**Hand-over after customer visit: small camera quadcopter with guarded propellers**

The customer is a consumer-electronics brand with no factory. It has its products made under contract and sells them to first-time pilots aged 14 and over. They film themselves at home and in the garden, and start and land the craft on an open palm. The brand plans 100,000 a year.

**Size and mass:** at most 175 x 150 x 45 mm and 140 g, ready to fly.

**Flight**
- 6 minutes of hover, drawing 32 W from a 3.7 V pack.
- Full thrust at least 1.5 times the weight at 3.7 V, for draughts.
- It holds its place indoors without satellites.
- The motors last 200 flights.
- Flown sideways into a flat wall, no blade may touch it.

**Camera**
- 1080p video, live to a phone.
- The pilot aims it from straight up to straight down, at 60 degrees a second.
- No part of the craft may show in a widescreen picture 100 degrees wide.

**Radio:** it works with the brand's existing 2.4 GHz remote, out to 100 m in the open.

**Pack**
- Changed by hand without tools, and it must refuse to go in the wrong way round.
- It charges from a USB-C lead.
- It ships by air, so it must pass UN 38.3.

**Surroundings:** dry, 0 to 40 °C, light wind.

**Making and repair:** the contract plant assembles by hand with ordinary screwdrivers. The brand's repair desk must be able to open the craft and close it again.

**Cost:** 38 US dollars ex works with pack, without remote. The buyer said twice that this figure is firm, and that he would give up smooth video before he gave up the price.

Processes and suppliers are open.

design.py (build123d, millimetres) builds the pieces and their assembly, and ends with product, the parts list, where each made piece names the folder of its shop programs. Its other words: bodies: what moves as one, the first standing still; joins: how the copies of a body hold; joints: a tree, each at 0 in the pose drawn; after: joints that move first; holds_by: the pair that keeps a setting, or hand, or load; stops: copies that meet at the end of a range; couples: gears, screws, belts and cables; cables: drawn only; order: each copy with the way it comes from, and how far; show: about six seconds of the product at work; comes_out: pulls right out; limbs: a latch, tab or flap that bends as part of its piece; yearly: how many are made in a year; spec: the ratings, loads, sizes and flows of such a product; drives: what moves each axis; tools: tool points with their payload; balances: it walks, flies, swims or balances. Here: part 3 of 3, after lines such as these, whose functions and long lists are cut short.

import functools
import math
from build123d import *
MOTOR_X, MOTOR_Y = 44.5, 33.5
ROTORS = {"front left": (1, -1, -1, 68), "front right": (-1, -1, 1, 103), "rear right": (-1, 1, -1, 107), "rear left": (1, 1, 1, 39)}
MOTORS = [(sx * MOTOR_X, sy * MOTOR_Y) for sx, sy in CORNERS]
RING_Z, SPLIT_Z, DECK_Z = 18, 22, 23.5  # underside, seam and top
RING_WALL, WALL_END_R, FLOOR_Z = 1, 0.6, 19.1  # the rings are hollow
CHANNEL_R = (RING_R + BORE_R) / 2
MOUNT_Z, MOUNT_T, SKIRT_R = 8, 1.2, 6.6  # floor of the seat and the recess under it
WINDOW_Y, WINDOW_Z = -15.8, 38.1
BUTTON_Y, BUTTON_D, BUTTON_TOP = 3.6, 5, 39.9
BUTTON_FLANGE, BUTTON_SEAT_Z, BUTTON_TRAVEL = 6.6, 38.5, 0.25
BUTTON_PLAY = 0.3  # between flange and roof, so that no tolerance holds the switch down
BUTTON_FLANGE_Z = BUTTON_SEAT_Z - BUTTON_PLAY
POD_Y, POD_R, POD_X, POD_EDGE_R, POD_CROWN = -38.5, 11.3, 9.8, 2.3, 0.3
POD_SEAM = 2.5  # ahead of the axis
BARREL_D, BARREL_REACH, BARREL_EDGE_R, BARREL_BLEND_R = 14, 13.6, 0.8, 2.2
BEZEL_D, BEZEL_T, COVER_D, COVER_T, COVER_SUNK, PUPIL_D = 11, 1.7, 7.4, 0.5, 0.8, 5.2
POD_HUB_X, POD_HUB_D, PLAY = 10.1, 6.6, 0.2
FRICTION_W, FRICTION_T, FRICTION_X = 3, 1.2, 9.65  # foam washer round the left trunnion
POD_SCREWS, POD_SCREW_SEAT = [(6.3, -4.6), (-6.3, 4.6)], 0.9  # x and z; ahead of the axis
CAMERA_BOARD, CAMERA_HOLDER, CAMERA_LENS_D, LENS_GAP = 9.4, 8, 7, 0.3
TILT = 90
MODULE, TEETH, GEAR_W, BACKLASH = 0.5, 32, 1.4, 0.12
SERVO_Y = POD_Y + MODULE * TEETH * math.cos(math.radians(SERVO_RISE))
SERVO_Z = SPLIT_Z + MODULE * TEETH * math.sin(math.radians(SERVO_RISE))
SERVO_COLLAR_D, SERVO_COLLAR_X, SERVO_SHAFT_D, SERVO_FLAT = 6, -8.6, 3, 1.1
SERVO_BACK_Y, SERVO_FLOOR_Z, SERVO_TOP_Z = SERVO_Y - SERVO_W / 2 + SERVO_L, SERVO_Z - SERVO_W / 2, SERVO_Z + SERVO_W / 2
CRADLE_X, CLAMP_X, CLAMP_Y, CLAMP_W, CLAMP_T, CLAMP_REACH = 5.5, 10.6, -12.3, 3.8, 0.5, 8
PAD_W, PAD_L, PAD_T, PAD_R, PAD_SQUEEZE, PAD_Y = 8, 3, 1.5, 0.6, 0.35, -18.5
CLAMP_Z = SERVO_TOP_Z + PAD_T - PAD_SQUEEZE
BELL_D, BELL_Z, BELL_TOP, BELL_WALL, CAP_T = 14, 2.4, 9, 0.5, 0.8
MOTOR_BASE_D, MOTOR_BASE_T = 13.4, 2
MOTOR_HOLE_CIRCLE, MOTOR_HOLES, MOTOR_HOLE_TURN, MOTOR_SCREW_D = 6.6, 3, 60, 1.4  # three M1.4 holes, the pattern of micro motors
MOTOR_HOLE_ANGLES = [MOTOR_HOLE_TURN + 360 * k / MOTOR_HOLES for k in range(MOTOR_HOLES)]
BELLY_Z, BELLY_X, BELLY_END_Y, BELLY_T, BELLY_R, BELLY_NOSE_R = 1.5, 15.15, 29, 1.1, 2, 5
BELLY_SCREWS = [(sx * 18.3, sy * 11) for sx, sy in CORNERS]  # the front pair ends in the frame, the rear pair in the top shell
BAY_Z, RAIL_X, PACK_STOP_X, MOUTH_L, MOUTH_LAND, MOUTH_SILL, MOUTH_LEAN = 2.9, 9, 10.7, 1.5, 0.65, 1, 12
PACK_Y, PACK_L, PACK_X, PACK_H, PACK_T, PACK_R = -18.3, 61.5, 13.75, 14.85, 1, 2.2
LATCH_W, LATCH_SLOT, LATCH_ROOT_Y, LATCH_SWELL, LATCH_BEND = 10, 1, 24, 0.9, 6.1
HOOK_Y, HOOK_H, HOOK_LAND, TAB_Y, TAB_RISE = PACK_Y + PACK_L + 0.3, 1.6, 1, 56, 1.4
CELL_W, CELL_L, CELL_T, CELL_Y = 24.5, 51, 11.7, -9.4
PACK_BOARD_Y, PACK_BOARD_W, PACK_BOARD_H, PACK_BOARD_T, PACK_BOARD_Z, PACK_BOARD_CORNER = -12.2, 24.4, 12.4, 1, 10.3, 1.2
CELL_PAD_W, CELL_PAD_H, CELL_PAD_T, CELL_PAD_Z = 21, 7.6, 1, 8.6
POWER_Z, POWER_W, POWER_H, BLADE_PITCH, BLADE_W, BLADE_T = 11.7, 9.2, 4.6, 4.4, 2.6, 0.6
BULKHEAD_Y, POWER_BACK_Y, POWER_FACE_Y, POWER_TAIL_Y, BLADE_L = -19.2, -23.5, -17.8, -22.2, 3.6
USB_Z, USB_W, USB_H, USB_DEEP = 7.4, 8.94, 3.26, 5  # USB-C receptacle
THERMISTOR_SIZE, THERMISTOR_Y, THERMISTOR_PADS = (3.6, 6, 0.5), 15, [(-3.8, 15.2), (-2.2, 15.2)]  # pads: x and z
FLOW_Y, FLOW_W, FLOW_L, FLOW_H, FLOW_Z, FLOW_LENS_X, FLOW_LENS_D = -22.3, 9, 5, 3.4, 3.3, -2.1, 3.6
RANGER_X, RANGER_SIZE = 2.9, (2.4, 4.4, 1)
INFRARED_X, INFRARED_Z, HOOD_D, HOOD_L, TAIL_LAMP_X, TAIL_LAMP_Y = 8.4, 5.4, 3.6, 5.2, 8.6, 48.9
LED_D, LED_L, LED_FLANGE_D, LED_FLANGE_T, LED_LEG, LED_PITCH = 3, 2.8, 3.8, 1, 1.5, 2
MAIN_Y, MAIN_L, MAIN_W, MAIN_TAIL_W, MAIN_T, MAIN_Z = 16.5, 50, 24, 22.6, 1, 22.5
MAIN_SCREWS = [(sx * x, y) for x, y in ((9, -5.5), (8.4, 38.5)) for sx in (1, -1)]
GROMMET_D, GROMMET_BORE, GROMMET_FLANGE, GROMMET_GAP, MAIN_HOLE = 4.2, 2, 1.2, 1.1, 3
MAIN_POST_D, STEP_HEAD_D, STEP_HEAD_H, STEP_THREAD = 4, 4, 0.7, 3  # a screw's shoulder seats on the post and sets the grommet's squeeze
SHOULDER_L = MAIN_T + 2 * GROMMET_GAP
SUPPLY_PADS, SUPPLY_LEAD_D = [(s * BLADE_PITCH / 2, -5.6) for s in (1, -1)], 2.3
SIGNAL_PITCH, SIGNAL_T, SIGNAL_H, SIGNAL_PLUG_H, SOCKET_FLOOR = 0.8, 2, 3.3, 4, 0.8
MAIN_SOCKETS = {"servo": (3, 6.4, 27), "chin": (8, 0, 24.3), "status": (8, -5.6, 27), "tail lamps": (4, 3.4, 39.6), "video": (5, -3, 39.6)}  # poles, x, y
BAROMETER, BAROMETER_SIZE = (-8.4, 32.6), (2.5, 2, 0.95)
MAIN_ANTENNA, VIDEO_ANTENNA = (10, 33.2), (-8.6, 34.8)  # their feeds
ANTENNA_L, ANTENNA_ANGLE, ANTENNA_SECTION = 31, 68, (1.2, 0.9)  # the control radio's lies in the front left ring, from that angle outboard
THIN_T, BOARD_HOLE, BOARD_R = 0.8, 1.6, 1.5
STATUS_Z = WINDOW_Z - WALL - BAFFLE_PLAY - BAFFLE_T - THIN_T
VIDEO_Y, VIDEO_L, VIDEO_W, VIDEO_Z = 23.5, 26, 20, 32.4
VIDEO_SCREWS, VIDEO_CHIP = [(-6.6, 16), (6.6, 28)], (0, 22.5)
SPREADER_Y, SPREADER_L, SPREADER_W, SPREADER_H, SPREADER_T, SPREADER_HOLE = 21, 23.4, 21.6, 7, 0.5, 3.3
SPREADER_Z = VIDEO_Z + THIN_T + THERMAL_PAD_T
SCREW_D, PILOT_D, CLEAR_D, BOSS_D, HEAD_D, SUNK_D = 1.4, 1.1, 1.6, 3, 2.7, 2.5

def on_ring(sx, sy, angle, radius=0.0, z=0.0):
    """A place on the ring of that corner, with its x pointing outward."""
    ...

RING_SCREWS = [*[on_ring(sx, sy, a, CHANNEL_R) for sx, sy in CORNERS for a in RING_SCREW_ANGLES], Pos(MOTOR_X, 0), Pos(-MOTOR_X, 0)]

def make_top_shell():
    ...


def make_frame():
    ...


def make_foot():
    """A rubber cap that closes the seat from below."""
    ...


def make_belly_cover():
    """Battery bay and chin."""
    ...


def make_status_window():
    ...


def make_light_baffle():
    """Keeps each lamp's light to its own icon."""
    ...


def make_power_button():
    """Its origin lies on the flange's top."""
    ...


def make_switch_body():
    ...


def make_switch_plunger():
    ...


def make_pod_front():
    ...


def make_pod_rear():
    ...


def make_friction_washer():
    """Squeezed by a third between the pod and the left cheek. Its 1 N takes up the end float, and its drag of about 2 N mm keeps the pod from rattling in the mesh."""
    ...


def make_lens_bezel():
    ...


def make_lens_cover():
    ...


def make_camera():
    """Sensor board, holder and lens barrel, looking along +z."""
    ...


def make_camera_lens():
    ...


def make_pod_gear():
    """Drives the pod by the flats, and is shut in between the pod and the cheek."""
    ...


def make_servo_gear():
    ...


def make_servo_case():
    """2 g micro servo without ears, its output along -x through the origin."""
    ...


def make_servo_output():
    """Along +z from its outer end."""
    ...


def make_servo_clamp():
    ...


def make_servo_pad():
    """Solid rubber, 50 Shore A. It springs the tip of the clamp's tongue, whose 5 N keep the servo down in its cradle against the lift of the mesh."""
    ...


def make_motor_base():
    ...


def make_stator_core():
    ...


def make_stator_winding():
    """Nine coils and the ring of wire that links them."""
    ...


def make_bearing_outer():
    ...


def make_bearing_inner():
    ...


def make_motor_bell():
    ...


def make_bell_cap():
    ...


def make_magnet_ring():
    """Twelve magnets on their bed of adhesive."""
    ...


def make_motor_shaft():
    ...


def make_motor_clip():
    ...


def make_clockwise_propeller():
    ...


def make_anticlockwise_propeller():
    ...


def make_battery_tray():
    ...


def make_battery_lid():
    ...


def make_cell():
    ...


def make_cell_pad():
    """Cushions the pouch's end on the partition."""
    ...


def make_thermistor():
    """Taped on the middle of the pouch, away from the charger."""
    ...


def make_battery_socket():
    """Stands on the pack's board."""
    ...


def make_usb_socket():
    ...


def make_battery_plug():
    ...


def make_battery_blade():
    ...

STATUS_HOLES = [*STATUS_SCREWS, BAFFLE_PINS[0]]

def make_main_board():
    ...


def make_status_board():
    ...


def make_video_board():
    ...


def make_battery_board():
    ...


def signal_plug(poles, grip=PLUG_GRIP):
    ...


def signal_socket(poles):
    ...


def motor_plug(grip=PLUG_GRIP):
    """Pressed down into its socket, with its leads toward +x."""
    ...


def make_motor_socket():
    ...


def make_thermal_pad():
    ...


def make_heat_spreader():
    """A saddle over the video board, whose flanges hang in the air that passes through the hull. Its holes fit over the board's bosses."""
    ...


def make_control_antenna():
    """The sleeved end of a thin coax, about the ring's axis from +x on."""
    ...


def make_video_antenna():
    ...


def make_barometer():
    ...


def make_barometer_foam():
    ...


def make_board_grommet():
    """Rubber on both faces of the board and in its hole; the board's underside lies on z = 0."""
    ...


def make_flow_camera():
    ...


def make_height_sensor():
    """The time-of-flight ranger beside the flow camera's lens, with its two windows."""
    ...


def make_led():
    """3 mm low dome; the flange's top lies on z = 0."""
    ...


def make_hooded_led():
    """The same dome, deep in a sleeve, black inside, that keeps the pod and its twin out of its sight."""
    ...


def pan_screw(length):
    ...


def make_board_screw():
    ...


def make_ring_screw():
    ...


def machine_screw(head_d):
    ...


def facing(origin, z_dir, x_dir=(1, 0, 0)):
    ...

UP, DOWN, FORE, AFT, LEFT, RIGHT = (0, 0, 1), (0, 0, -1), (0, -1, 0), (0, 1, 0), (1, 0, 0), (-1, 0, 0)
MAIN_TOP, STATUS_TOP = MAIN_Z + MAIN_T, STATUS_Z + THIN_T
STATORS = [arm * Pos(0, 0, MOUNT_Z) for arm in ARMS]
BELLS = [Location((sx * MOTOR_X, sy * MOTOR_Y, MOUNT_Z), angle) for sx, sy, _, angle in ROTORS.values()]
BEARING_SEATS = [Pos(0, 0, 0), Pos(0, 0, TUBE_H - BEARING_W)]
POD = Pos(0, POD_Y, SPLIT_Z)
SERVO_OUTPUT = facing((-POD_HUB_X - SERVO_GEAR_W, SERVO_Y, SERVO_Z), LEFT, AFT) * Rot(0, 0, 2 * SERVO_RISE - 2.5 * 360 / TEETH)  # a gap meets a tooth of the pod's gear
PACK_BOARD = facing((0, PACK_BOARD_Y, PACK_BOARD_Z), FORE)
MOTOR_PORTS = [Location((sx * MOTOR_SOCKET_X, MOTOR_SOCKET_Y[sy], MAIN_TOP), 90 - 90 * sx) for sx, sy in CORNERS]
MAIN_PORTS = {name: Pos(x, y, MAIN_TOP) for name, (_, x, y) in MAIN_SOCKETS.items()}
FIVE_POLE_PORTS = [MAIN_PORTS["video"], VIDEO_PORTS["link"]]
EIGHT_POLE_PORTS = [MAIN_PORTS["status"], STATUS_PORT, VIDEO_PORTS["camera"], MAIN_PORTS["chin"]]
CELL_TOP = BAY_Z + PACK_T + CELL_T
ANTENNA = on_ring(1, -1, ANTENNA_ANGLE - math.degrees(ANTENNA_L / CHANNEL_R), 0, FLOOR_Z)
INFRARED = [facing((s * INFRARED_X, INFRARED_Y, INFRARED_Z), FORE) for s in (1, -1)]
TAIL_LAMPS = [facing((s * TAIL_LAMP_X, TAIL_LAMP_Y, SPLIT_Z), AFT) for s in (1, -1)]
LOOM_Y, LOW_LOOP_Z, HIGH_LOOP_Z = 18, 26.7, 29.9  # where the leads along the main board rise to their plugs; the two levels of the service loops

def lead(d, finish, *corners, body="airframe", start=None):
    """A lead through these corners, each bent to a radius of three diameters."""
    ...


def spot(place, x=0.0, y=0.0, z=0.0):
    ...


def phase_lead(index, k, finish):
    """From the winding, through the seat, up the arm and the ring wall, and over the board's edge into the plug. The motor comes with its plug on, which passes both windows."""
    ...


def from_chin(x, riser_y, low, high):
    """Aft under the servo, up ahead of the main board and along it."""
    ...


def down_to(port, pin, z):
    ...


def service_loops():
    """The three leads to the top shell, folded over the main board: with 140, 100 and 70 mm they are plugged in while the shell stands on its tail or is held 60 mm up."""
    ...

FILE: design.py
def all_leads():
    red, black, white = "red plastic", "black plastic", "white plastic"
    hop_z, chin_y = MAIN_TOP + SIGNAL_PLUG_H + 1.3, MAIN_SOCKETS["chin"][2]  # a lead hops up to come down into its plug
    leads = [phase_lead(index, k, finish) for index in range(4) for k, finish in zip((-1, 0, 1), (red, black, white))]
    for (x, y), finish in zip(SUPPLY_PADS, ("red silicone", "black silicone")):
        z = FLOOR_Z + SUPPLY_LEAD_D / 2 + 0.05
        leads.append(lead(SUPPLY_LEAD_D, finish, (x, POWER_TAIL_Y, POWER_Z + POWER_H / 2 + 0.3), (x, POWER_TAIL_Y + 1.7, z), (x, y - 2.3, z), (x, y, MAIN_Z)))
    for k, finish in zip((-1, 0, 1), (black, red, white)):
        x, hop = 7 + 0.6 * k, down_to(MAIN_PORTS["servo"], k, hop_z + 0.3)
        leads.append(lead(0.5, finish, (x, SERVO_BACK_Y, SERVO_Z), (x, LOOM_Y + 1, SERVO_Z), (hop[0][0], chin_y - 1, hop[0][2]), *hop))
    for side, place, lamp in zip((1, -1), INFRARED, TAIL_LAMPS):
        for k, finish in ((0, red), (1, black)):
            x, y, z = spot(place, side * (k - 0.5) * LED_PITCH, 0, -LED_FLANGE_T - LED_LEG)
            hatch_x, riser_y, hop = side * (3.7 + 0.6 * k), y + 1.25, down_to(MAIN_PORTS["chin"], side * (k + 2.5), hop_z)
            leads.append(lead(0.4, finish, (x, y, z), (x, riser_y, z), (x, riser_y, 15.6 + 0.6 * k), (hatch_x, riser_y, 16.4 + 0.6 * k), (hatch_x, riser_y, FLOOR_Z + 0.5),
                              *from_chin(hatch_x, SERVO_BACK_Y + 1.7, FLOOR_Z + 0.5, MAIN_TOP + 1.5), (hop[0][0], chin_y - 2.3, hop_z), *hop))
            x, y, z = spot(lamp, side * (k - 0.5) * LED_PITCH, 0, -LED_FLANGE_T - LED_LEG)
            hop = down_to(MAIN_PORTS["tail lamps"], side * (k + 0.5), hop_z)
            leads.append(lead(0.4, finish, (x, y, z), (x, y - 2.4 - 0.6 * k, z), (hop[0][0], y - 3 - 0.6 * k, hop_z), *hop))
    flow_x, flow_y, hop = -4, FLOW_Y - 1.9, down_to(MAIN_PORTS["chin"], 0, hop_z + 0.5)
    leads.append(lead(0.6, black, (flow_x, flow_y, FLOW_Z + FLOW_H), (flow_x, flow_y, FLOOR_Z + 1.3), *from_chin(flow_x, SERVO_BACK_Y + 0.7, FLOOR_Z + 1.3, MAIN_TOP + 2.2)[:2],
                      (flow_x, 0, MAIN_TOP + 2.2), (0, LOOM_Y - 6, MAIN_TOP + 2.2), (0, LOOM_Y, MAIN_TOP + 2.2), (0, chin_y - 3, hop[0][2]), *hop))
    for x, z in THERMISTOR_PADS:
        top = CELL_TOP + THERMISTOR_SIZE[2] / 2
        leads.append(lead(0.3, black, (x, THERMISTOR_Y - THERMISTOR_SIZE[1] / 2, top), (x, CELL_Y - 0.5, top), (x, PACK_BOARD_Y, z), body="battery"))
    coax_z, side_x = FLOOR_Z + ANTENNA_SECTION[1] / 2, MAIN_W / 2 + 0.3  # the coax goes through the left web to the control antenna
    leads.append(lead(0.8, "grey plastic", (*MAIN_ANTENNA, MAIN_TOP + 0.4), (side_x - 0.5, 28, MAIN_TOP + 2.1), (side_x, 12.5, MAIN_TOP + 2.1), (14.4, 8, coax_z + 0.5), (24, 2, coax_z), (36, -2.5, coax_z),
                      (MOTOR_X + 3, -2.5, coax_z), spot(on_ring(1, -1, ANTENNA_ANGLE + 6, CHANNEL_R, coax_z)), spot(on_ring(1, -1, ANTENNA_ANGLE, CHANNEL_R, coax_z))))
    return leads + service_loops()


if __name__ == "__main__":
    base, core, winding, outer, inner = make_motor_base(), make_stator_core(), make_stator_winding(), make_bearing_outer(), make_bearing_inner()
    bell, cap, magnets, shaft, clip = make_motor_bell(), make_bell_cap(), make_magnet_ring(), make_motor_shaft(), make_motor_clip()
    clockwise, anticlockwise, foot, grommet, led, hooded_led = make_clockwise_propeller(), make_anticlockwise_propeller(), make_foot(), make_board_grommet(), make_led(), make_hooded_led()
    phase_socket, phase_plug, blade, ring_screw, board_screw = make_motor_socket(), motor_plug(), make_battery_blade(), make_ring_screw(), make_board_screw()
    sockets, plugs, screws = {n: signal_socket(n) for n in (3, 4, 5, 8)}, {n: signal_plug(n) for n in (3, 4, 5, 8)}, {n: pan_screw(n) for n in (4, 5)}
    motor_screw, hub = machine_screw(2.4), Pos(0, 0, BELL_TOP)
    assembly = Compound(children=[
        Pos(0, 0, 0) * make_frame(),  # Frame-1
        Pos(0, 0, 0) * make_top_shell(),  # Top shell-1
        Pos(0, 0, 0) * make_belly_cover(),  # Belly cover-1
        *[place * Pos(0, 0, -MOUNT_Z) * foot for place in STATORS],  # Foot
        *[place * base for place in STATORS],  # Motor base
        *[place * core for place in STATORS],  # Stator core
        *[place * winding for place in STATORS],  # Stator winding
        *[place * seat * outer for place in STATORS for seat in BEARING_SEATS],  # Bearing outer ring
        *[place * seat * inner for place in BELLS for seat in BEARING_SEATS],  # Bearing inner ring
        *[place * bell for place in BELLS],  # Motor bell
        *[place * cap for place in BELLS],  # Bell cap

        *[place * magnets for place in BELLS],  # Magnet ring
        *[place * shaft for place in BELLS],  # Motor shaft
        *[place * clip for place in BELLS],  # Motor clip
        *[place * Rot(0, 0, a) * facing((MOTOR_HOLE_CIRCLE / 2, 0, -MOUNT_T), DOWN) * motor_screw for place in STATORS for a in MOTOR_HOLE_ANGLES],  # Motor screw
        *[place * hub * clockwise for place in BELLS[0::2]],  # Clockwise propeller
        *[place * hub * anticlockwise for place in BELLS[1::2]],  # Anticlockwise propeller
        POD * make_pod_front(),  # Pod front-1
        POD * make_pod_rear(),  # Pod rear-1
        POD * facing((0, BEZEL_T - BARREL_REACH, 0), FORE) * make_lens_bezel(),  # Lens bezel-1
        POD * facing((0, COVER_SUNK - BARREL_REACH, 0), FORE) * make_lens_cover(),  # Lens cover-1
        POD * facing((0, -POD_SEAM, 0), FORE) * make_camera(),  # Camera-1
        POD * facing((0, BEZEL_T + LENS_GAP + 0.4 - BARREL_REACH, 0), FORE) * make_camera_lens(),  # Camera lens-1
        *[POD * facing((x, -POD_SCREW_SEAT, z), AFT) * screws[4] for x, z in POD_SCREWS],  # Pod screw
        POD * facing((-POD_HUB_X - GEAR_W, 0, 0), LEFT, AFT) * make_pod_gear(),  # Pod gear-1
        POD * facing((FRICTION_X, 0, 0), LEFT, AFT) * make_friction_washer(),  # Friction washer-1
        Pos(0, SERVO_Y, SERVO_Z) * make_servo_case(),  # Servo case-1
        SERVO_OUTPUT * make_servo_output(),  # Servo output-1
        SERVO_OUTPUT * make_servo_gear(),  # Servo gear-1
        SERVO_OUTPUT * Rot(180, 0, 0) * machine_screw(3.6),  # Gear screw-1
        Pos(0, PAD_Y, SERVO_TOP_Z) * make_servo_pad(),  # Servo pad-1
        Pos(0, CLAMP_Y, CLAMP_Z) * make_servo_clamp(),  # Servo clamp-1
        *[Pos(x, CLAMP_Y, CLAMP_Z + CLAMP_T) * screws[4] for x in (CLAMP_X, -CLAMP_X)],  # Clamp screw
        Pos(0, WINDOW_Y, WINDOW_Z) * make_status_window(),  # Status window-1
        Pos(0, WINDOW_Y, STATUS_TOP) * make_light_baffle(),  # Light baffle-1
        Pos(0, BUTTON_Y, BUTTON_FLANGE_Z) * make_power_button(),  # Power button-1
        Pos(0, BUTTON_Y, STATUS_TOP) * make_switch_body(),  # Power switch-1
        Pos(0, BUTTON_Y, STATUS_TOP) * make_switch_plunger(),  # Power switch plunger-1
        Pos(0, 0, STATUS_Z) * make_status_board(),  # Status board-1
        Pos(0, 0, VIDEO_Z) * make_video_board(),  # Video board-1
        Pos(*VIDEO_CHIP, VIDEO_Z + THIN_T) * make_thermal_pad(),  # Thermal pad-1
        Pos(0, SPREADER_Y, SPREADER_Z) * make_heat_spreader(),  # Heat spreader-1
        Pos(0, 0, 0) * make_video_antenna(),  # Video antenna-1
        ANTENNA * make_control_antenna(),  # Control antenna-1
        *[facing((x, y, z), DOWN) * screws[4] for holes, z in ((STATUS_HOLES, STATUS_Z), (VIDEO_SCREWS, VIDEO_Z)) for x, y in holes],  # Roof screw
        *[Pos(x, y, MAIN_Z) * grommet for x, y in MAIN_SCREWS],  # Board grommet
        Pos(0, 0, MAIN_Z) * make_main_board(),  # Main board-1
        *[Pos(x, y, MAIN_TOP + GROMMET_GAP) * board_screw for x, y in MAIN_SCREWS],  # Board screw
        Pos(*BAROMETER, MAIN_TOP) * make_barometer(),  # Barometer-1
        Pos(*BAROMETER, MAIN_TOP + BAROMETER_SIZE[2]) * make_barometer_foam(),  # Barometer foam-1
        *[place * phase_socket for place in MOTOR_PORTS],  # Motor socket
        *[place * phase_plug for place in MOTOR_PORTS],  # Motor plug
        MAIN_PORTS["servo"] * sockets[3],  # Servo socket-1
        MAIN_PORTS["servo"] * plugs[3],  # Servo plug-1
        MAIN_PORTS["tail lamps"] * sockets[4],  # Four-pole socket-1
        MAIN_PORTS["tail lamps"] * plugs[4],  # Four-pole plug-1
        *[place * sockets[5] for place in FIVE_POLE_PORTS],  # Five-pole socket
        *[place * plugs[5] for place in FIVE_POLE_PORTS],  # Five-pole plug
        *[place * sockets[8] for place in EIGHT_POLE_PORTS],  # Eight-pole socket
        *[place * plugs[8] for place in EIGHT_POLE_PORTS],  # Eight-pole plug
        *[place * led for place in TAIL_LAMPS],  # Tail lamp
        INFRARED[0] * hooded_led,  # Infrared emitter-1
        INFRARED[1] * hooded_led,  # Infrared receiver-1
        Pos(0, FLOW_Y, FLOW_Z) * make_flow_camera(),  # Flow camera-1
        Pos(RANGER_X, FLOW_Y, FLOW_Z) * make_height_sensor(),  # Height sensor-1
        Pos(0, 0, POWER_Z) * make_battery_plug(),  # Battery plug-1
        *[Pos(x, 0, POWER_Z) * blade for x, _ in SUPPLY_PADS],  # Battery blade
        *[place * facing((0, 0, RING_Z), DOWN) * ring_screw for place in RING_SCREWS],  # Ring screw
        *[facing((x, y, RING_Z - BELLY_T), DOWN) * screws[5] for x, y in BELLY_SCREWS],  # Belly screw
        Pos(0, 0, 0) * make_battery_tray(),  # Battery tray-1
        Pos(0, 0, 0) * make_battery_lid(),  # Battery lid-1
        Pos(0, 0, BAY_Z + PACK_T) * make_cell(),  # Cell-1
        facing((0, CELL_Y, CELL_PAD_Z), FORE) * make_cell_pad(),  # Cell pad-1
        Pos(sum(x for x, _ in THERMISTOR_PADS) / 2, THERMISTOR_Y, CELL_TOP) * make_thermistor(),  # Thermistor-1
        PACK_BOARD * make_battery_board(),  # Battery board-1
        PACK_BOARD * Pos(0, POWER_Z - PACK_BOARD_Z, PACK_BOARD_T) * make_battery_socket(),  # Battery socket-1
        PACK_BOARD * Pos(0, USB_Z - PACK_BOARD_Z, PACK_BOARD_T) * make_usb_socket(),  # Charging socket-1
    ])


def copies(name, *numbers):
    return [f"{name}-{n}" for n in numbers]


def made(folder, material, finish):
    return {"folder": folder, "material": material, "finish": finish}


def bought(name, material, finish, grams, **more):
    return {"bought": name, "material": material, "finish": finish, "grams": grams, **more}


def put(names, way, travel=30):
    return {"put": [names] if isinstance(names, str) else names, "from": way, "travel": travel}


def rotor_parts(n):
    return [f"Motor bell-{n}", f"Bell cap-{n}", f"Magnet ring-{n}", f"Motor shaft-{n}", f"Motor clip-{n}", *copies("Bearing inner ring", 2 * n - 1, 2 * n)]


def stator_parts(n):
    return [f"Motor base-{n}", f"Stator core-{n}", f"Stator winding-{n}", *copies("Bearing outer ring", 2 * n - 1, 2 * n)]


WHITE, BLACK, IVORY = "#ececec plastic", "#141414 plastic", "#e8e0c8 plastic"
MOTOR = "brushless outrunner motor 1104, 11000 KV, 3.7 V, 6 A peak, plain shaft 1.5, three 26 AWG leads with plug"
SERVO = "hobby servo 2 g, digital, 180 deg, 3.7 V, 0.02 N m"
CAMERA = "camera module 1080p, MIPI, 3.3 V 0.2 W, eight-core micro-coax lead"
FLOW = "optical-flow camera module with time-of-flight height sensor, 0.03 to 3 m, I2C, 3.3 V 0.1 W, four-core lead"
SWITCH = "tactile switch 3 x 2.5 x 1.6, surface mount, 1.6 N"
BLADE_PLUG = "blade battery plug, 2 poles, 30 A"
PROPELLERS = ["Clockwise propeller-1", "Anticlockwise propeller-1", "Clockwise propeller-2", "Anticlockwise propeller-2"]
MACHINE_THREAD = [{"male": True, "d": MOTOR_SCREW_D, "pitch": 0.3, "from": [0, 0, 0], "to": [0, 0, -3]}]
MOUNT_THREADS = [{"male": False, "d": MOTOR_SCREW_D, "pitch": 0.3, "from": spot(Rot(0, 0, a), MOTOR_HOLE_CIRCLE / 2), "to": spot(Rot(0, 0, a), MOTOR_HOLE_CIRCLE / 2, 0, MOTOR_BASE_T)} for a in MOTOR_HOLE_ANGLES]
MAIN_BOARD_SOCKETS = [*copies("Motor socket", 1, 2, 3, 4), "Servo socket-1", "Four-pole socket-1", "Five-pole socket-1", *copies("Eight-pole socket", 1, 4)]
VIDEO_BOARD_SOCKETS = ["Five-pole socket-2", "Eight-pole socket-3"]
ROTOR_SPEED = 26000 * 6  # degrees a second, under the propeller on a full cell: twice the craft's weight in thrust; it hovers at 18600 rpm and 2.3 mN m


def spin(turns):
    return {name: sense * 360 * turns for name, (_, _, sense, _) in ROTORS.items()}


product = {
    "name": "Ring-guarded palm camera quadcopter",
    "yearly": 100000,
    "pieces": {
        "Frame": made("frame", "ABS", WHITE),
        "Top shell": made("top_shell", "ABS", WHITE),
        "Belly cover": made("belly_cover", "ABS", WHITE),
        "Foot": made("foot", "TPE", "#dcdcdc rubber"),
        "Clockwise propeller": made("clockwise_propeller", "PA6", "#3c3c3e plastic"),
        "Anticlockwise propeller": made("anticlockwise_propeller", "PA6", "#3c3c3e plastic"),
        "Pod front": made("pod_front", "ABS", WHITE),
        "Pod rear": made("pod_rear", "ABS", WHITE),
        "Lens bezel": made("lens_bezel", "ABS", BLACK),
        "Lens cover": made("lens_cover", "PC", "clear"),
        "Pod gear": made("pod_gear", "acetal (POM)", BLACK),
        "Servo gear": made("servo_gear", "PA6", BLACK),
        "Servo clamp": made("servo_clamp", "steel DC01", "blackened steel"),
        "Servo pad": made("servo_pad", "rubber EPDM", "black rubber"),
        "Status window": made("status_window", "PC", BLACK),  # clear film, printed black on its back but for the six icons
        "Light baffle": made("light_baffle", "ABS", BLACK),
        "Power button": made("power_button", "ABS", WHITE),
        "Barometer foam": made("barometer_foam", "foam", "black foam"),
        "Battery tray": made("battery_tray", "ABS", WHITE),
        "Battery lid": made("battery_lid", "ABS", WHITE),
        "Cell pad": made("cell_pad", "foam", "black foam"),
        "Friction washer": made("friction_washer", "foam", "black foam"),
        "Thermal pad": made("thermal_pad", "silicone", "grey silicone"),  # filled, 3 W/m K, self-adhesive on both faces
        "Heat spreader": made("heat_spreader", "aluminium 5052-H32", "aluminium"),
        "Main board": made("main_board", "FR4", "green"),
        "Video board": made("video_board", "FR4", "green"),
        "Status board": made("status_board", "FR4", "black"),
        "Battery board": made("battery_board", "FR4", "green"),
        "Motor base": bought(MOTOR, "aluminium 6061", "aluminium", 0.7, threads=MOUNT_THREADS),
        "Stator core": bought(MOTOR, "electrical steel", "#4c6b50 paint", 1.2),
        "Stator winding": bought(MOTOR, "copper wire", "copper", 0.6),
        "Bearing outer ring": bought(MOTOR, "bearing steel", "steel", 0.05),
        "Bearing inner ring": bought(MOTOR, "bearing steel", "steel", 0.02),
        "Motor bell": bought(MOTOR, "steel", "chrome", 1.2),
        "Bell cap": bought(MOTOR, "aluminium 6061", "#1c1c1c paint", 0.4),
        "Magnet ring": bought(MOTOR, "NdFeB", "nickel", 0.8),
        "Motor shaft": bought(MOTOR, "hardened steel", "blackened steel", 0.2),
        "Motor clip": bought(MOTOR, "spring steel", "blackened steel", 0.01),
        "Servo case": bought(SERVO, "ABS", BLACK, 1.9),
        "Servo output": bought(SERVO, "acetal", BLACK, 0.1, threads=[{"male": False, "d": MOTOR_SCREW_D, "pitch": 0.3, "from": [0, 0, 0], "to": [0, 0, 4]}]),
        "Camera": bought(CAMERA, "plastic and glass", BLACK, 0.9),
        "Camera lens": bought(CAMERA, "glass", "#3a4048 plastic", 0.03),
        "Flow camera": bought(FLOW, "plastic and glass", BLACK, 0.2),
        "Height sensor": bought(FLOW, "plastic and glass", BLACK, 0.03),
        "Barometer": bought("pressure sensor BMP280, I2C, 3.3 V", "laminate and steel", "steel", 0.01),
        "Infrared emitter": bought("infrared LED 3 mm in an opaque sleeve, beam +-8 deg, 940 nm, 1.3 V 20 mA", "epoxy", WHITE, 0.07, inside=BLACK),
        "Infrared receiver": bought("infrared phototransistor 3 mm in an opaque sleeve, view +-8 deg, 940 nm", "epoxy", WHITE, 0.07, inside=BLACK),
        "Control antenna": bought("2.4 GHz antenna, 31 mm, sleeved, on 0.8 mm coax", "copper and polyolefin", BLACK, 0.1),
        "Video antenna": bought("2.4 GHz wire antenna, 31 mm, preformed", "tinned copper", "tin", 0.08),
        "Thermistor": bought("film thermistor NTC 10k, two leads", "polyimide", "#c8862a plastic", 0.03),
        "Tail lamp": bought("red LED 3 mm low dome, 2 V 5 mA", "epoxy", "#c0281e plastic", 0.05),
        "Power switch": bought(SWITCH, "plastic and steel", "steel", 0.02),
        "Power switch plunger": bought(SWITCH, "plastic", BLACK, 0.002),
        "Cell": bought("lithium polymer pouch cell 11.7 x 24.5 x 51, 3.7 V, 1800 mAh, 15 C, solder tabs", "foil pouch, lithium polymer", "silver foil", 33),
        "Battery plug": bought(BLADE_PLUG, "PA66", BLACK, 0.3),
        "Battery blade": bought(BLADE_PLUG, "gold-plated brass", "gold", 0.13),
        "Battery socket": bought("blade battery socket, 2 poles, 30 A, board mount", "PA66 and phosphor bronze", BLACK, 0.5),
        "Charging socket": bought("USB-C socket, 6 pins, upright, 5 mm high", "stainless steel", "steel", 0.3),
        "Motor socket": bought("keyed low-profile power socket, 3 poles, 1.7 mm pitch, 5 A rms, surface mount, mated from above", "LCP and copper alloy", IVORY, 0.08),
        "Motor plug": bought("keyed low-profile power plug, 3 poles, 1.7 mm pitch, 5 A rms", "PBT and copper alloy", IVORY, 0.06),
        **{f"{kind} {part}": bought(f"keyed wire-to-board {part}, {poles} poles, 0.8 mm pitch, 1 A", "PA66 and copper alloy", IVORY, round(0.01 * poles, 2))
           for kind, poles in (("Servo", 3), ("Four-pole", 4), ("Five-pole", 5), ("Eight-pole", 8)) for part in ("socket", "plug")},
        "Board grommet": bought("flight controller grommet 4.2 x 3.4, bore 2, for a 3 mm hole, 30 Shore A", "silicone", "black silicone", 0.04),
        "Motor screw": bought("machine screw M1.4 x 3, pan head 2.4, cross recess, locking patch", "steel", "blackened steel", 0.05, threads=MACHINE_THREAD),
        "Gear screw": bought("machine screw M1.4 x 3, wafer head 3.6, cross recess, locking patch", "steel", "blackened steel", 0.07, threads=MACHINE_THREAD),
        "Ring screw": bought("thread-forming screw 1.4 x 4, countersunk, cross recess", "steel", "nickel", 0.05, threads=[{"male": True, "d": SCREW_D, "pitch": -0.45, "from": [0, 0, -0.6], "to": [0, 0, -4]}]),
        **{name: {"bought": "TAPPING 1.4x4"} for name in ("Pod screw", "Clamp screw", "Roof screw")},
        "Belly screw": {"bought": "TAPPING 1.4x5"},
        "Board screw": bought("thread-forming shoulder screw 1.4 x 3, shoulder 2 x 3.2, wafer head 4, cross recess", "steel", "nickel", 0.17,
                              threads=[{"male": True, "d": SCREW_D, "pitch": -0.45, "from": [0, 0, -SHOULDER_L], "to": [0, 0, -SHOULDER_L - STEP_THREAD]}]),
    },
    "bodies": {
        "airframe": ["Frame-1"],
        **{f"{name} rotor": [*rotor_parts(n), prop] for n, (name, prop) in enumerate(zip(ROTORS, PROPELLERS), 1)},
        "camera pod": ["Pod front-1", "Pod rear-1", "Lens bezel-1", "Lens cover-1", "Camera-1", "Camera lens-1", "Pod gear-1", "Friction washer-1", *copies("Pod screw", 1, 2)],
        "servo output": ["Servo output-1", "Servo gear-1", "Gear screw-1"],
        "button": ["Power button-1", "Power switch plunger-1"],
        "battery": ["Battery tray-1", "Battery lid-1", "Cell-1", "Cell pad-1", "Thermistor-1", "Battery board-1", "Battery socket-1", "Charging socket-1"],
    },
    "joins": [
        *[[prop, f"Motor shaft-{n}", "press"] for n, prop in enumerate(PROPELLERS, 1)],
        *[[foot, "Frame-1", "press"] for foot in copies("Foot", 1, 2, 3, 4)],
        ["Lens bezel-1", "Pod front-1", "glue"], ["Lens cover-1", "Lens bezel-1", "glue"], ["Camera-1", "Pod front-1", "glue"],
        ["Pod gear-1", "Pod rear-1", "press"], ["Friction washer-1", "Pod rear-1", "glue"], ["Servo pad-1", "Servo case-1", "glue"],
        ["Status window-1", "Top shell-1", "glue"], ["Barometer-1", "Main board-1", "solder"], ["Barometer foam-1", "Barometer-1", "glue"], ["Power switch-1", "Status board-1", "solder"],
        *[[socket, "Main board-1", "solder"] for socket in MAIN_BOARD_SOCKETS],
        *[[socket, "Video board-1", "solder"] for socket in VIDEO_BOARD_SOCKETS],
        ["Eight-pole socket-2", "Status board-1", "solder"], ["Video antenna-1", "Video board-1", "solder"], ["Control antenna-1", "Frame-1", "glue"],
        ["Thermal pad-1", "Video board-1", "glue"], ["Heat spreader-1", "Thermal pad-1", "glue"],
        *[[f"{kind} plug-{n}", f"{kind} socket-{n}", "press"] for kind, count in (("Motor", 4), ("Servo", 1), ("Four-pole", 1), ("Five-pole", 2), ("Eight-pole", 4)) for n in range(1, count + 1)],
        ["Flow camera-1", "Belly cover-1", "glue"], ["Infrared emitter-1", "Belly cover-1", "glue"], ["Infrared receiver-1", "Belly cover-1", "glue"],
        ["Battery lid-1", "Battery tray-1", "weld"], ["Cell-1", "Battery tray-1", "glue"], ["Cell pad-1", "Cell-1", "glue"], ["Thermistor-1", "Cell-1", "glue"], ["Cell-1", "Battery board-1", "solder"],
        ["Battery socket-1", "Battery board-1", "solder"], ["Charging socket-1", "Battery board-1", "solder"],
    ],
    "joints": [
        *[{"name": name, "type": "hinge", "on": "airframe", "moves": f"{name} rotor", "at": [x, y, MOUNT_Z + BELL_TOP], "axis": UP} for name, (x, y) in zip(ROTORS, MOTORS)],
        {"name": "camera tilt", "type": "hinge", "on": "airframe", "moves": "camera pod", "at": [0, POD_Y, SPLIT_Z], "axis": LEFT, "range": [-TILT, TILT]},
        {"name": "servo", "type": "hinge", "on": "airframe", "moves": "servo output", "at": [SERVO_COLLAR_X, SERVO_Y, SERVO_Z], "axis": LEFT},
        # The switch's own dome returns the button, and its plunger stays behind when the button lifts through its play
        {"name": "power button", "type": "slide", "on": "airframe", "moves": "button", "at": [0, BUTTON_Y, BUTTON_FLANGE_Z], "axis": DOWN, "range": [-BUTTON_PLAY, BUTTON_TRAVEL], "holds_by": "hand"},
        {"name": "battery", "type": "slide", "on": "airframe", "moves": "battery", "at": [0, 0, BAY_Z + PACK_H / 2], "axis": AFT, "range": [0, BELLY_END_Y - PACK_Y], "comes_out": True,
         "after": {"latch": LATCH_BEND}, "holds_by": ["Frame-1", "Battery lid-1"]},
    ],
    "limbs": [{"name": "latch", "of": "Frame-1", "box": [[-(LATCH_W + LATCH_SLOT) / 2, LATCH_ROOT_Y + 0.5, RING_Z - HOOK_H - 0.5], [(LATCH_W + LATCH_SLOT) / 2, TAB_Y + 0.5, FLOOR_Z + TAB_RISE + 0.5]],
               "at": [0, LATCH_ROOT_Y + 0.5, (RING_Z + FLOOR_Z) / 2], "axis": LEFT, "range": [0, LATCH_BEND]}],
    "stops": [{"joint": "power button", "at": -BUTTON_PLAY, "between": ["Power button-1", "Top shell-1"]},
              {"joint": "power button", "at": BUTTON_TRAVEL, "between": ["Power switch plunger-1", "Power switch-1"]},
              {"joint": "latch", "at": LATCH_BEND, "between": ["latch", "Top shell-1"]},
              {"joint": "battery", "at": 0, "between": ["Battery tray-1", "Belly cover-1"]}],
    "couples": [{"follows": "servo", "drive": "camera tilt", "ratio": -1, "between": ["Servo gear-1", "Pod gear-1"]}],
    "drives": [
        *[{"joint": name, "by": [f"Stator core-{n}", f"Motor bell-{n}"], "rated": 0.003, "peak": 0.0045, "speed": ROTOR_SPEED} for n, name in enumerate(ROTORS, 1)],
        {"joint": "camera tilt", "by": ["Servo case-1", "Servo output-1"], "rated": 0.006, "peak": 0.018, "speed": 60},
    ],
    "tools": [{"on": "Lens bezel-1", "at": [0, POD_Y - BARREL_REACH, SPLIT_Z], "payload_kg": 0}],
    "balances": True,
    # Rails. VBAT: the pack, 3.7 V, 9 A in hover and 24 A at full throttle, through its 30 A fuse and its protection switch, the blade plug and two 18 AWG silicone leads to the main board.
    #   VSW: VBAT through the main board's load switch, 1 A, which the power button turns on and the flight controller holds on. VBUS: USB-C, 5 V, 0.6 A, to the pack's charger, which reads the thermistor on the cell.
    #   +3V3, 0.15 A, and the video board's own +3V3, 0.4 A: a buck-boost converter on VSW each, which hold down to a cell at 2.5 V.
    # Motors: each has its own controller and three half-bridges on the main board, whose shunt, read through the controller's amplifier, holds them to 6 A (4.9 A rms in a lead), by three 26 AWG FEP leads and a keyed plug; no encoders or brakes.
    # Servo: VSW and a pulse output of the flight controller, 0.3 A, three wires. Infrared pair and tail lamps: its pins, two wires each. Flow camera and height sensor: its +3V3 and I2C, four cores.
    # Camera: the video board, eight cores. Video board: VSW, a serial line and a line that silences its radio while the control radio listens, five cores from the main board.
    #   No air cools it while the motors stand, so its processor reports its temperature on that line, and at 80 C on the ground the flight controller lets the load switch go.
    # Status lamps and power switch: the flight controller's pins and ground, eight cores. The switch also goes to the load switch, and straight to each motor's controller, which then shuts its bridges whatever the flight controller asks.
    # Antennas: the video radio's wire lies across the tail; the control radio's is 90 mm away in the front left ring, on a coax.
    "cables": all_leads(),
    "order": [
        {"put": ["Frame-1"]},
        *[put(stator_parts(n) + rotor_parts(n), UP) for n in (1, 2, 3, 4)],  # each plug goes down through the seat and up into the web, and its leads are laid under the arm's tab
        put(copies("Motor screw", *range(1, 13)), DOWN, 10),
        put(PROPELLERS, UP),  # an anvil backs the shaft through the seat, so that the bearings take none of the push
        put(copies("Foot", 1, 2, 3, 4), DOWN, 10),
        {"group": "belly", "steps": [
            {"put": ["Belly cover-1"]}, put(["Flow camera-1", "Height sensor-1"], UP, 20), {"put": ["Infrared emitter-1", "Infrared receiver-1"], "path": [[0, HOOD_L + 0.2, 0], [0, 0, 20]]}]},
        put("@belly", DOWN),  # onto its pegs; the sensors' plug passes the hatch
        put(copies("Belly screw", 1, 2), DOWN),
        {"group": "main board", "steps": [{"put": ["Main board-1"]}, put([*MAIN_BOARD_SOCKETS, "Barometer-1"], UP, 10), put("Barometer foam-1", UP, 10), put(copies("Board grommet", 1, 2, 3, 4), UP, 10)]},
        put(["Battery plug-1", *copies("Battery blade", 1, 2)], UP),  # its leads and the antenna's coax are soldered to the board on the bench, and all three are lowered together
        put("Control antenna-1", UP),
        put("@main board", UP),
        put(copies("Board screw", 1, 2, 3, 4), UP),
        put([*copies("Motor plug", 1, 2, 3, 4), "Eight-pole plug-4"], UP),
        {"group": "servo", "steps": [{"put": ["Servo case-1", "Servo output-1"]}, put("Servo gear-1", RIGHT, 10), put("Gear screw-1", RIGHT, 10)]},
        {"group": "tilt unit", "steps": [
            {"put": ["Pod front-1"]}, put("Lens bezel-1", FORE, 10), put("Lens cover-1", FORE, 10), put(["Camera-1", "Camera lens-1"], AFT, 15),
            put("Pod rear-1", AFT, 15), put(copies("Pod screw", 1, 2), AFT, 20), put("Pod gear-1", RIGHT, 10), put("Friction washer-1", LEFT, 10), put("@servo", AFT, 15)]},
        put("@tilt unit", UP),
        put("Servo pad-1", UP),
        put("Servo clamp-1", UP),
        put(copies("Clamp screw", 1, 2), UP),
        put(copies("Tail lamp", 1, 2), UP),
        put(["Servo plug-1", "Four-pole plug-1", "Five-pole plug-1", "Eight-pole plug-1"], UP),
        {"group": "status board", "steps": [{"put": ["Status board-1"]}, put(["Power switch-1", "Power switch plunger-1"], UP, 10), put("Eight-pole socket-2", DOWN, 10)]},
        {"group": "video board", "steps": [{"put": ["Video board-1"]}, put([*VIDEO_BOARD_SOCKETS, "Video antenna-1"], DOWN, 10), put("Thermal pad-1", UP, 10), put("Heat spreader-1", UP, 10)]},
        {"group": "top", "steps": [
            {"put": ["Top shell-1"]}, put("Status window-1", UP, 10), put(["Power button-1", "Light baffle-1"], DOWN), put("@status board", DOWN), put("@video board", DOWN),
            put(copies("Roof screw", 1, 2, 3, 4, 5), DOWN),
            # The finished shell is stood on its tail behind the frame, and the three long leads are plugged into it
            {"put": ["Eight-pole plug-2", "Five-pole plug-2"], "path": [[0, SIGNAL_H, 0], [0, 0, -20]]}, {"put": ["Eight-pole plug-3"], "path": [[0, -SIGNAL_H, 0], [0, 0, -20]]}]},
        put("@top", UP),
        put(copies("Ring screw", *range(1, len(RING_SCREWS) + 1)), DOWN),
        put(copies("Belly screw", 3, 4), DOWN),
        {"group": "cell", "steps": [{"put": ["Cell-1"]}, put("Cell pad-1", FORE, 10), put("Thermistor-1", UP, 10)]},
        {"group": "pack core", "steps": [{"put": ["Battery board-1"]}, put(["Battery socket-1", "Charging socket-1"], FORE, 10), put("@cell", AFT, 10)]},
        {"group": "pack", "steps": [{"put": ["Battery tray-1"]}, put("@pack core", UP, 20), put("Battery lid-1", UP, 10)]},
        put("@pack", AFT, 80),  # it lifts the latch by its ramp
    ],
    "show": [
        {"move": {"power button": BUTTON_TRAVEL}, "seconds": 0.3},
        {"move": {"power button": 0}, "light": True, "seconds": 0.3},
        {"move": spin(2), "seconds": 1},
        {"move": {**spin(8), "camera tilt": TILT}, "seconds": 1.5, "steady": True},
        {"move": {**spin(17), "camera tilt": -45}, "seconds": 2.3, "steady": True},
        {"move": {**spin(20), "camera tilt": 0}, "seconds": 1},
    ],
    "spec": {"grams": 120, "size": [157, 135, 40], "volts": 3.7, "watts": 32, "run_hours": 0.1},
}
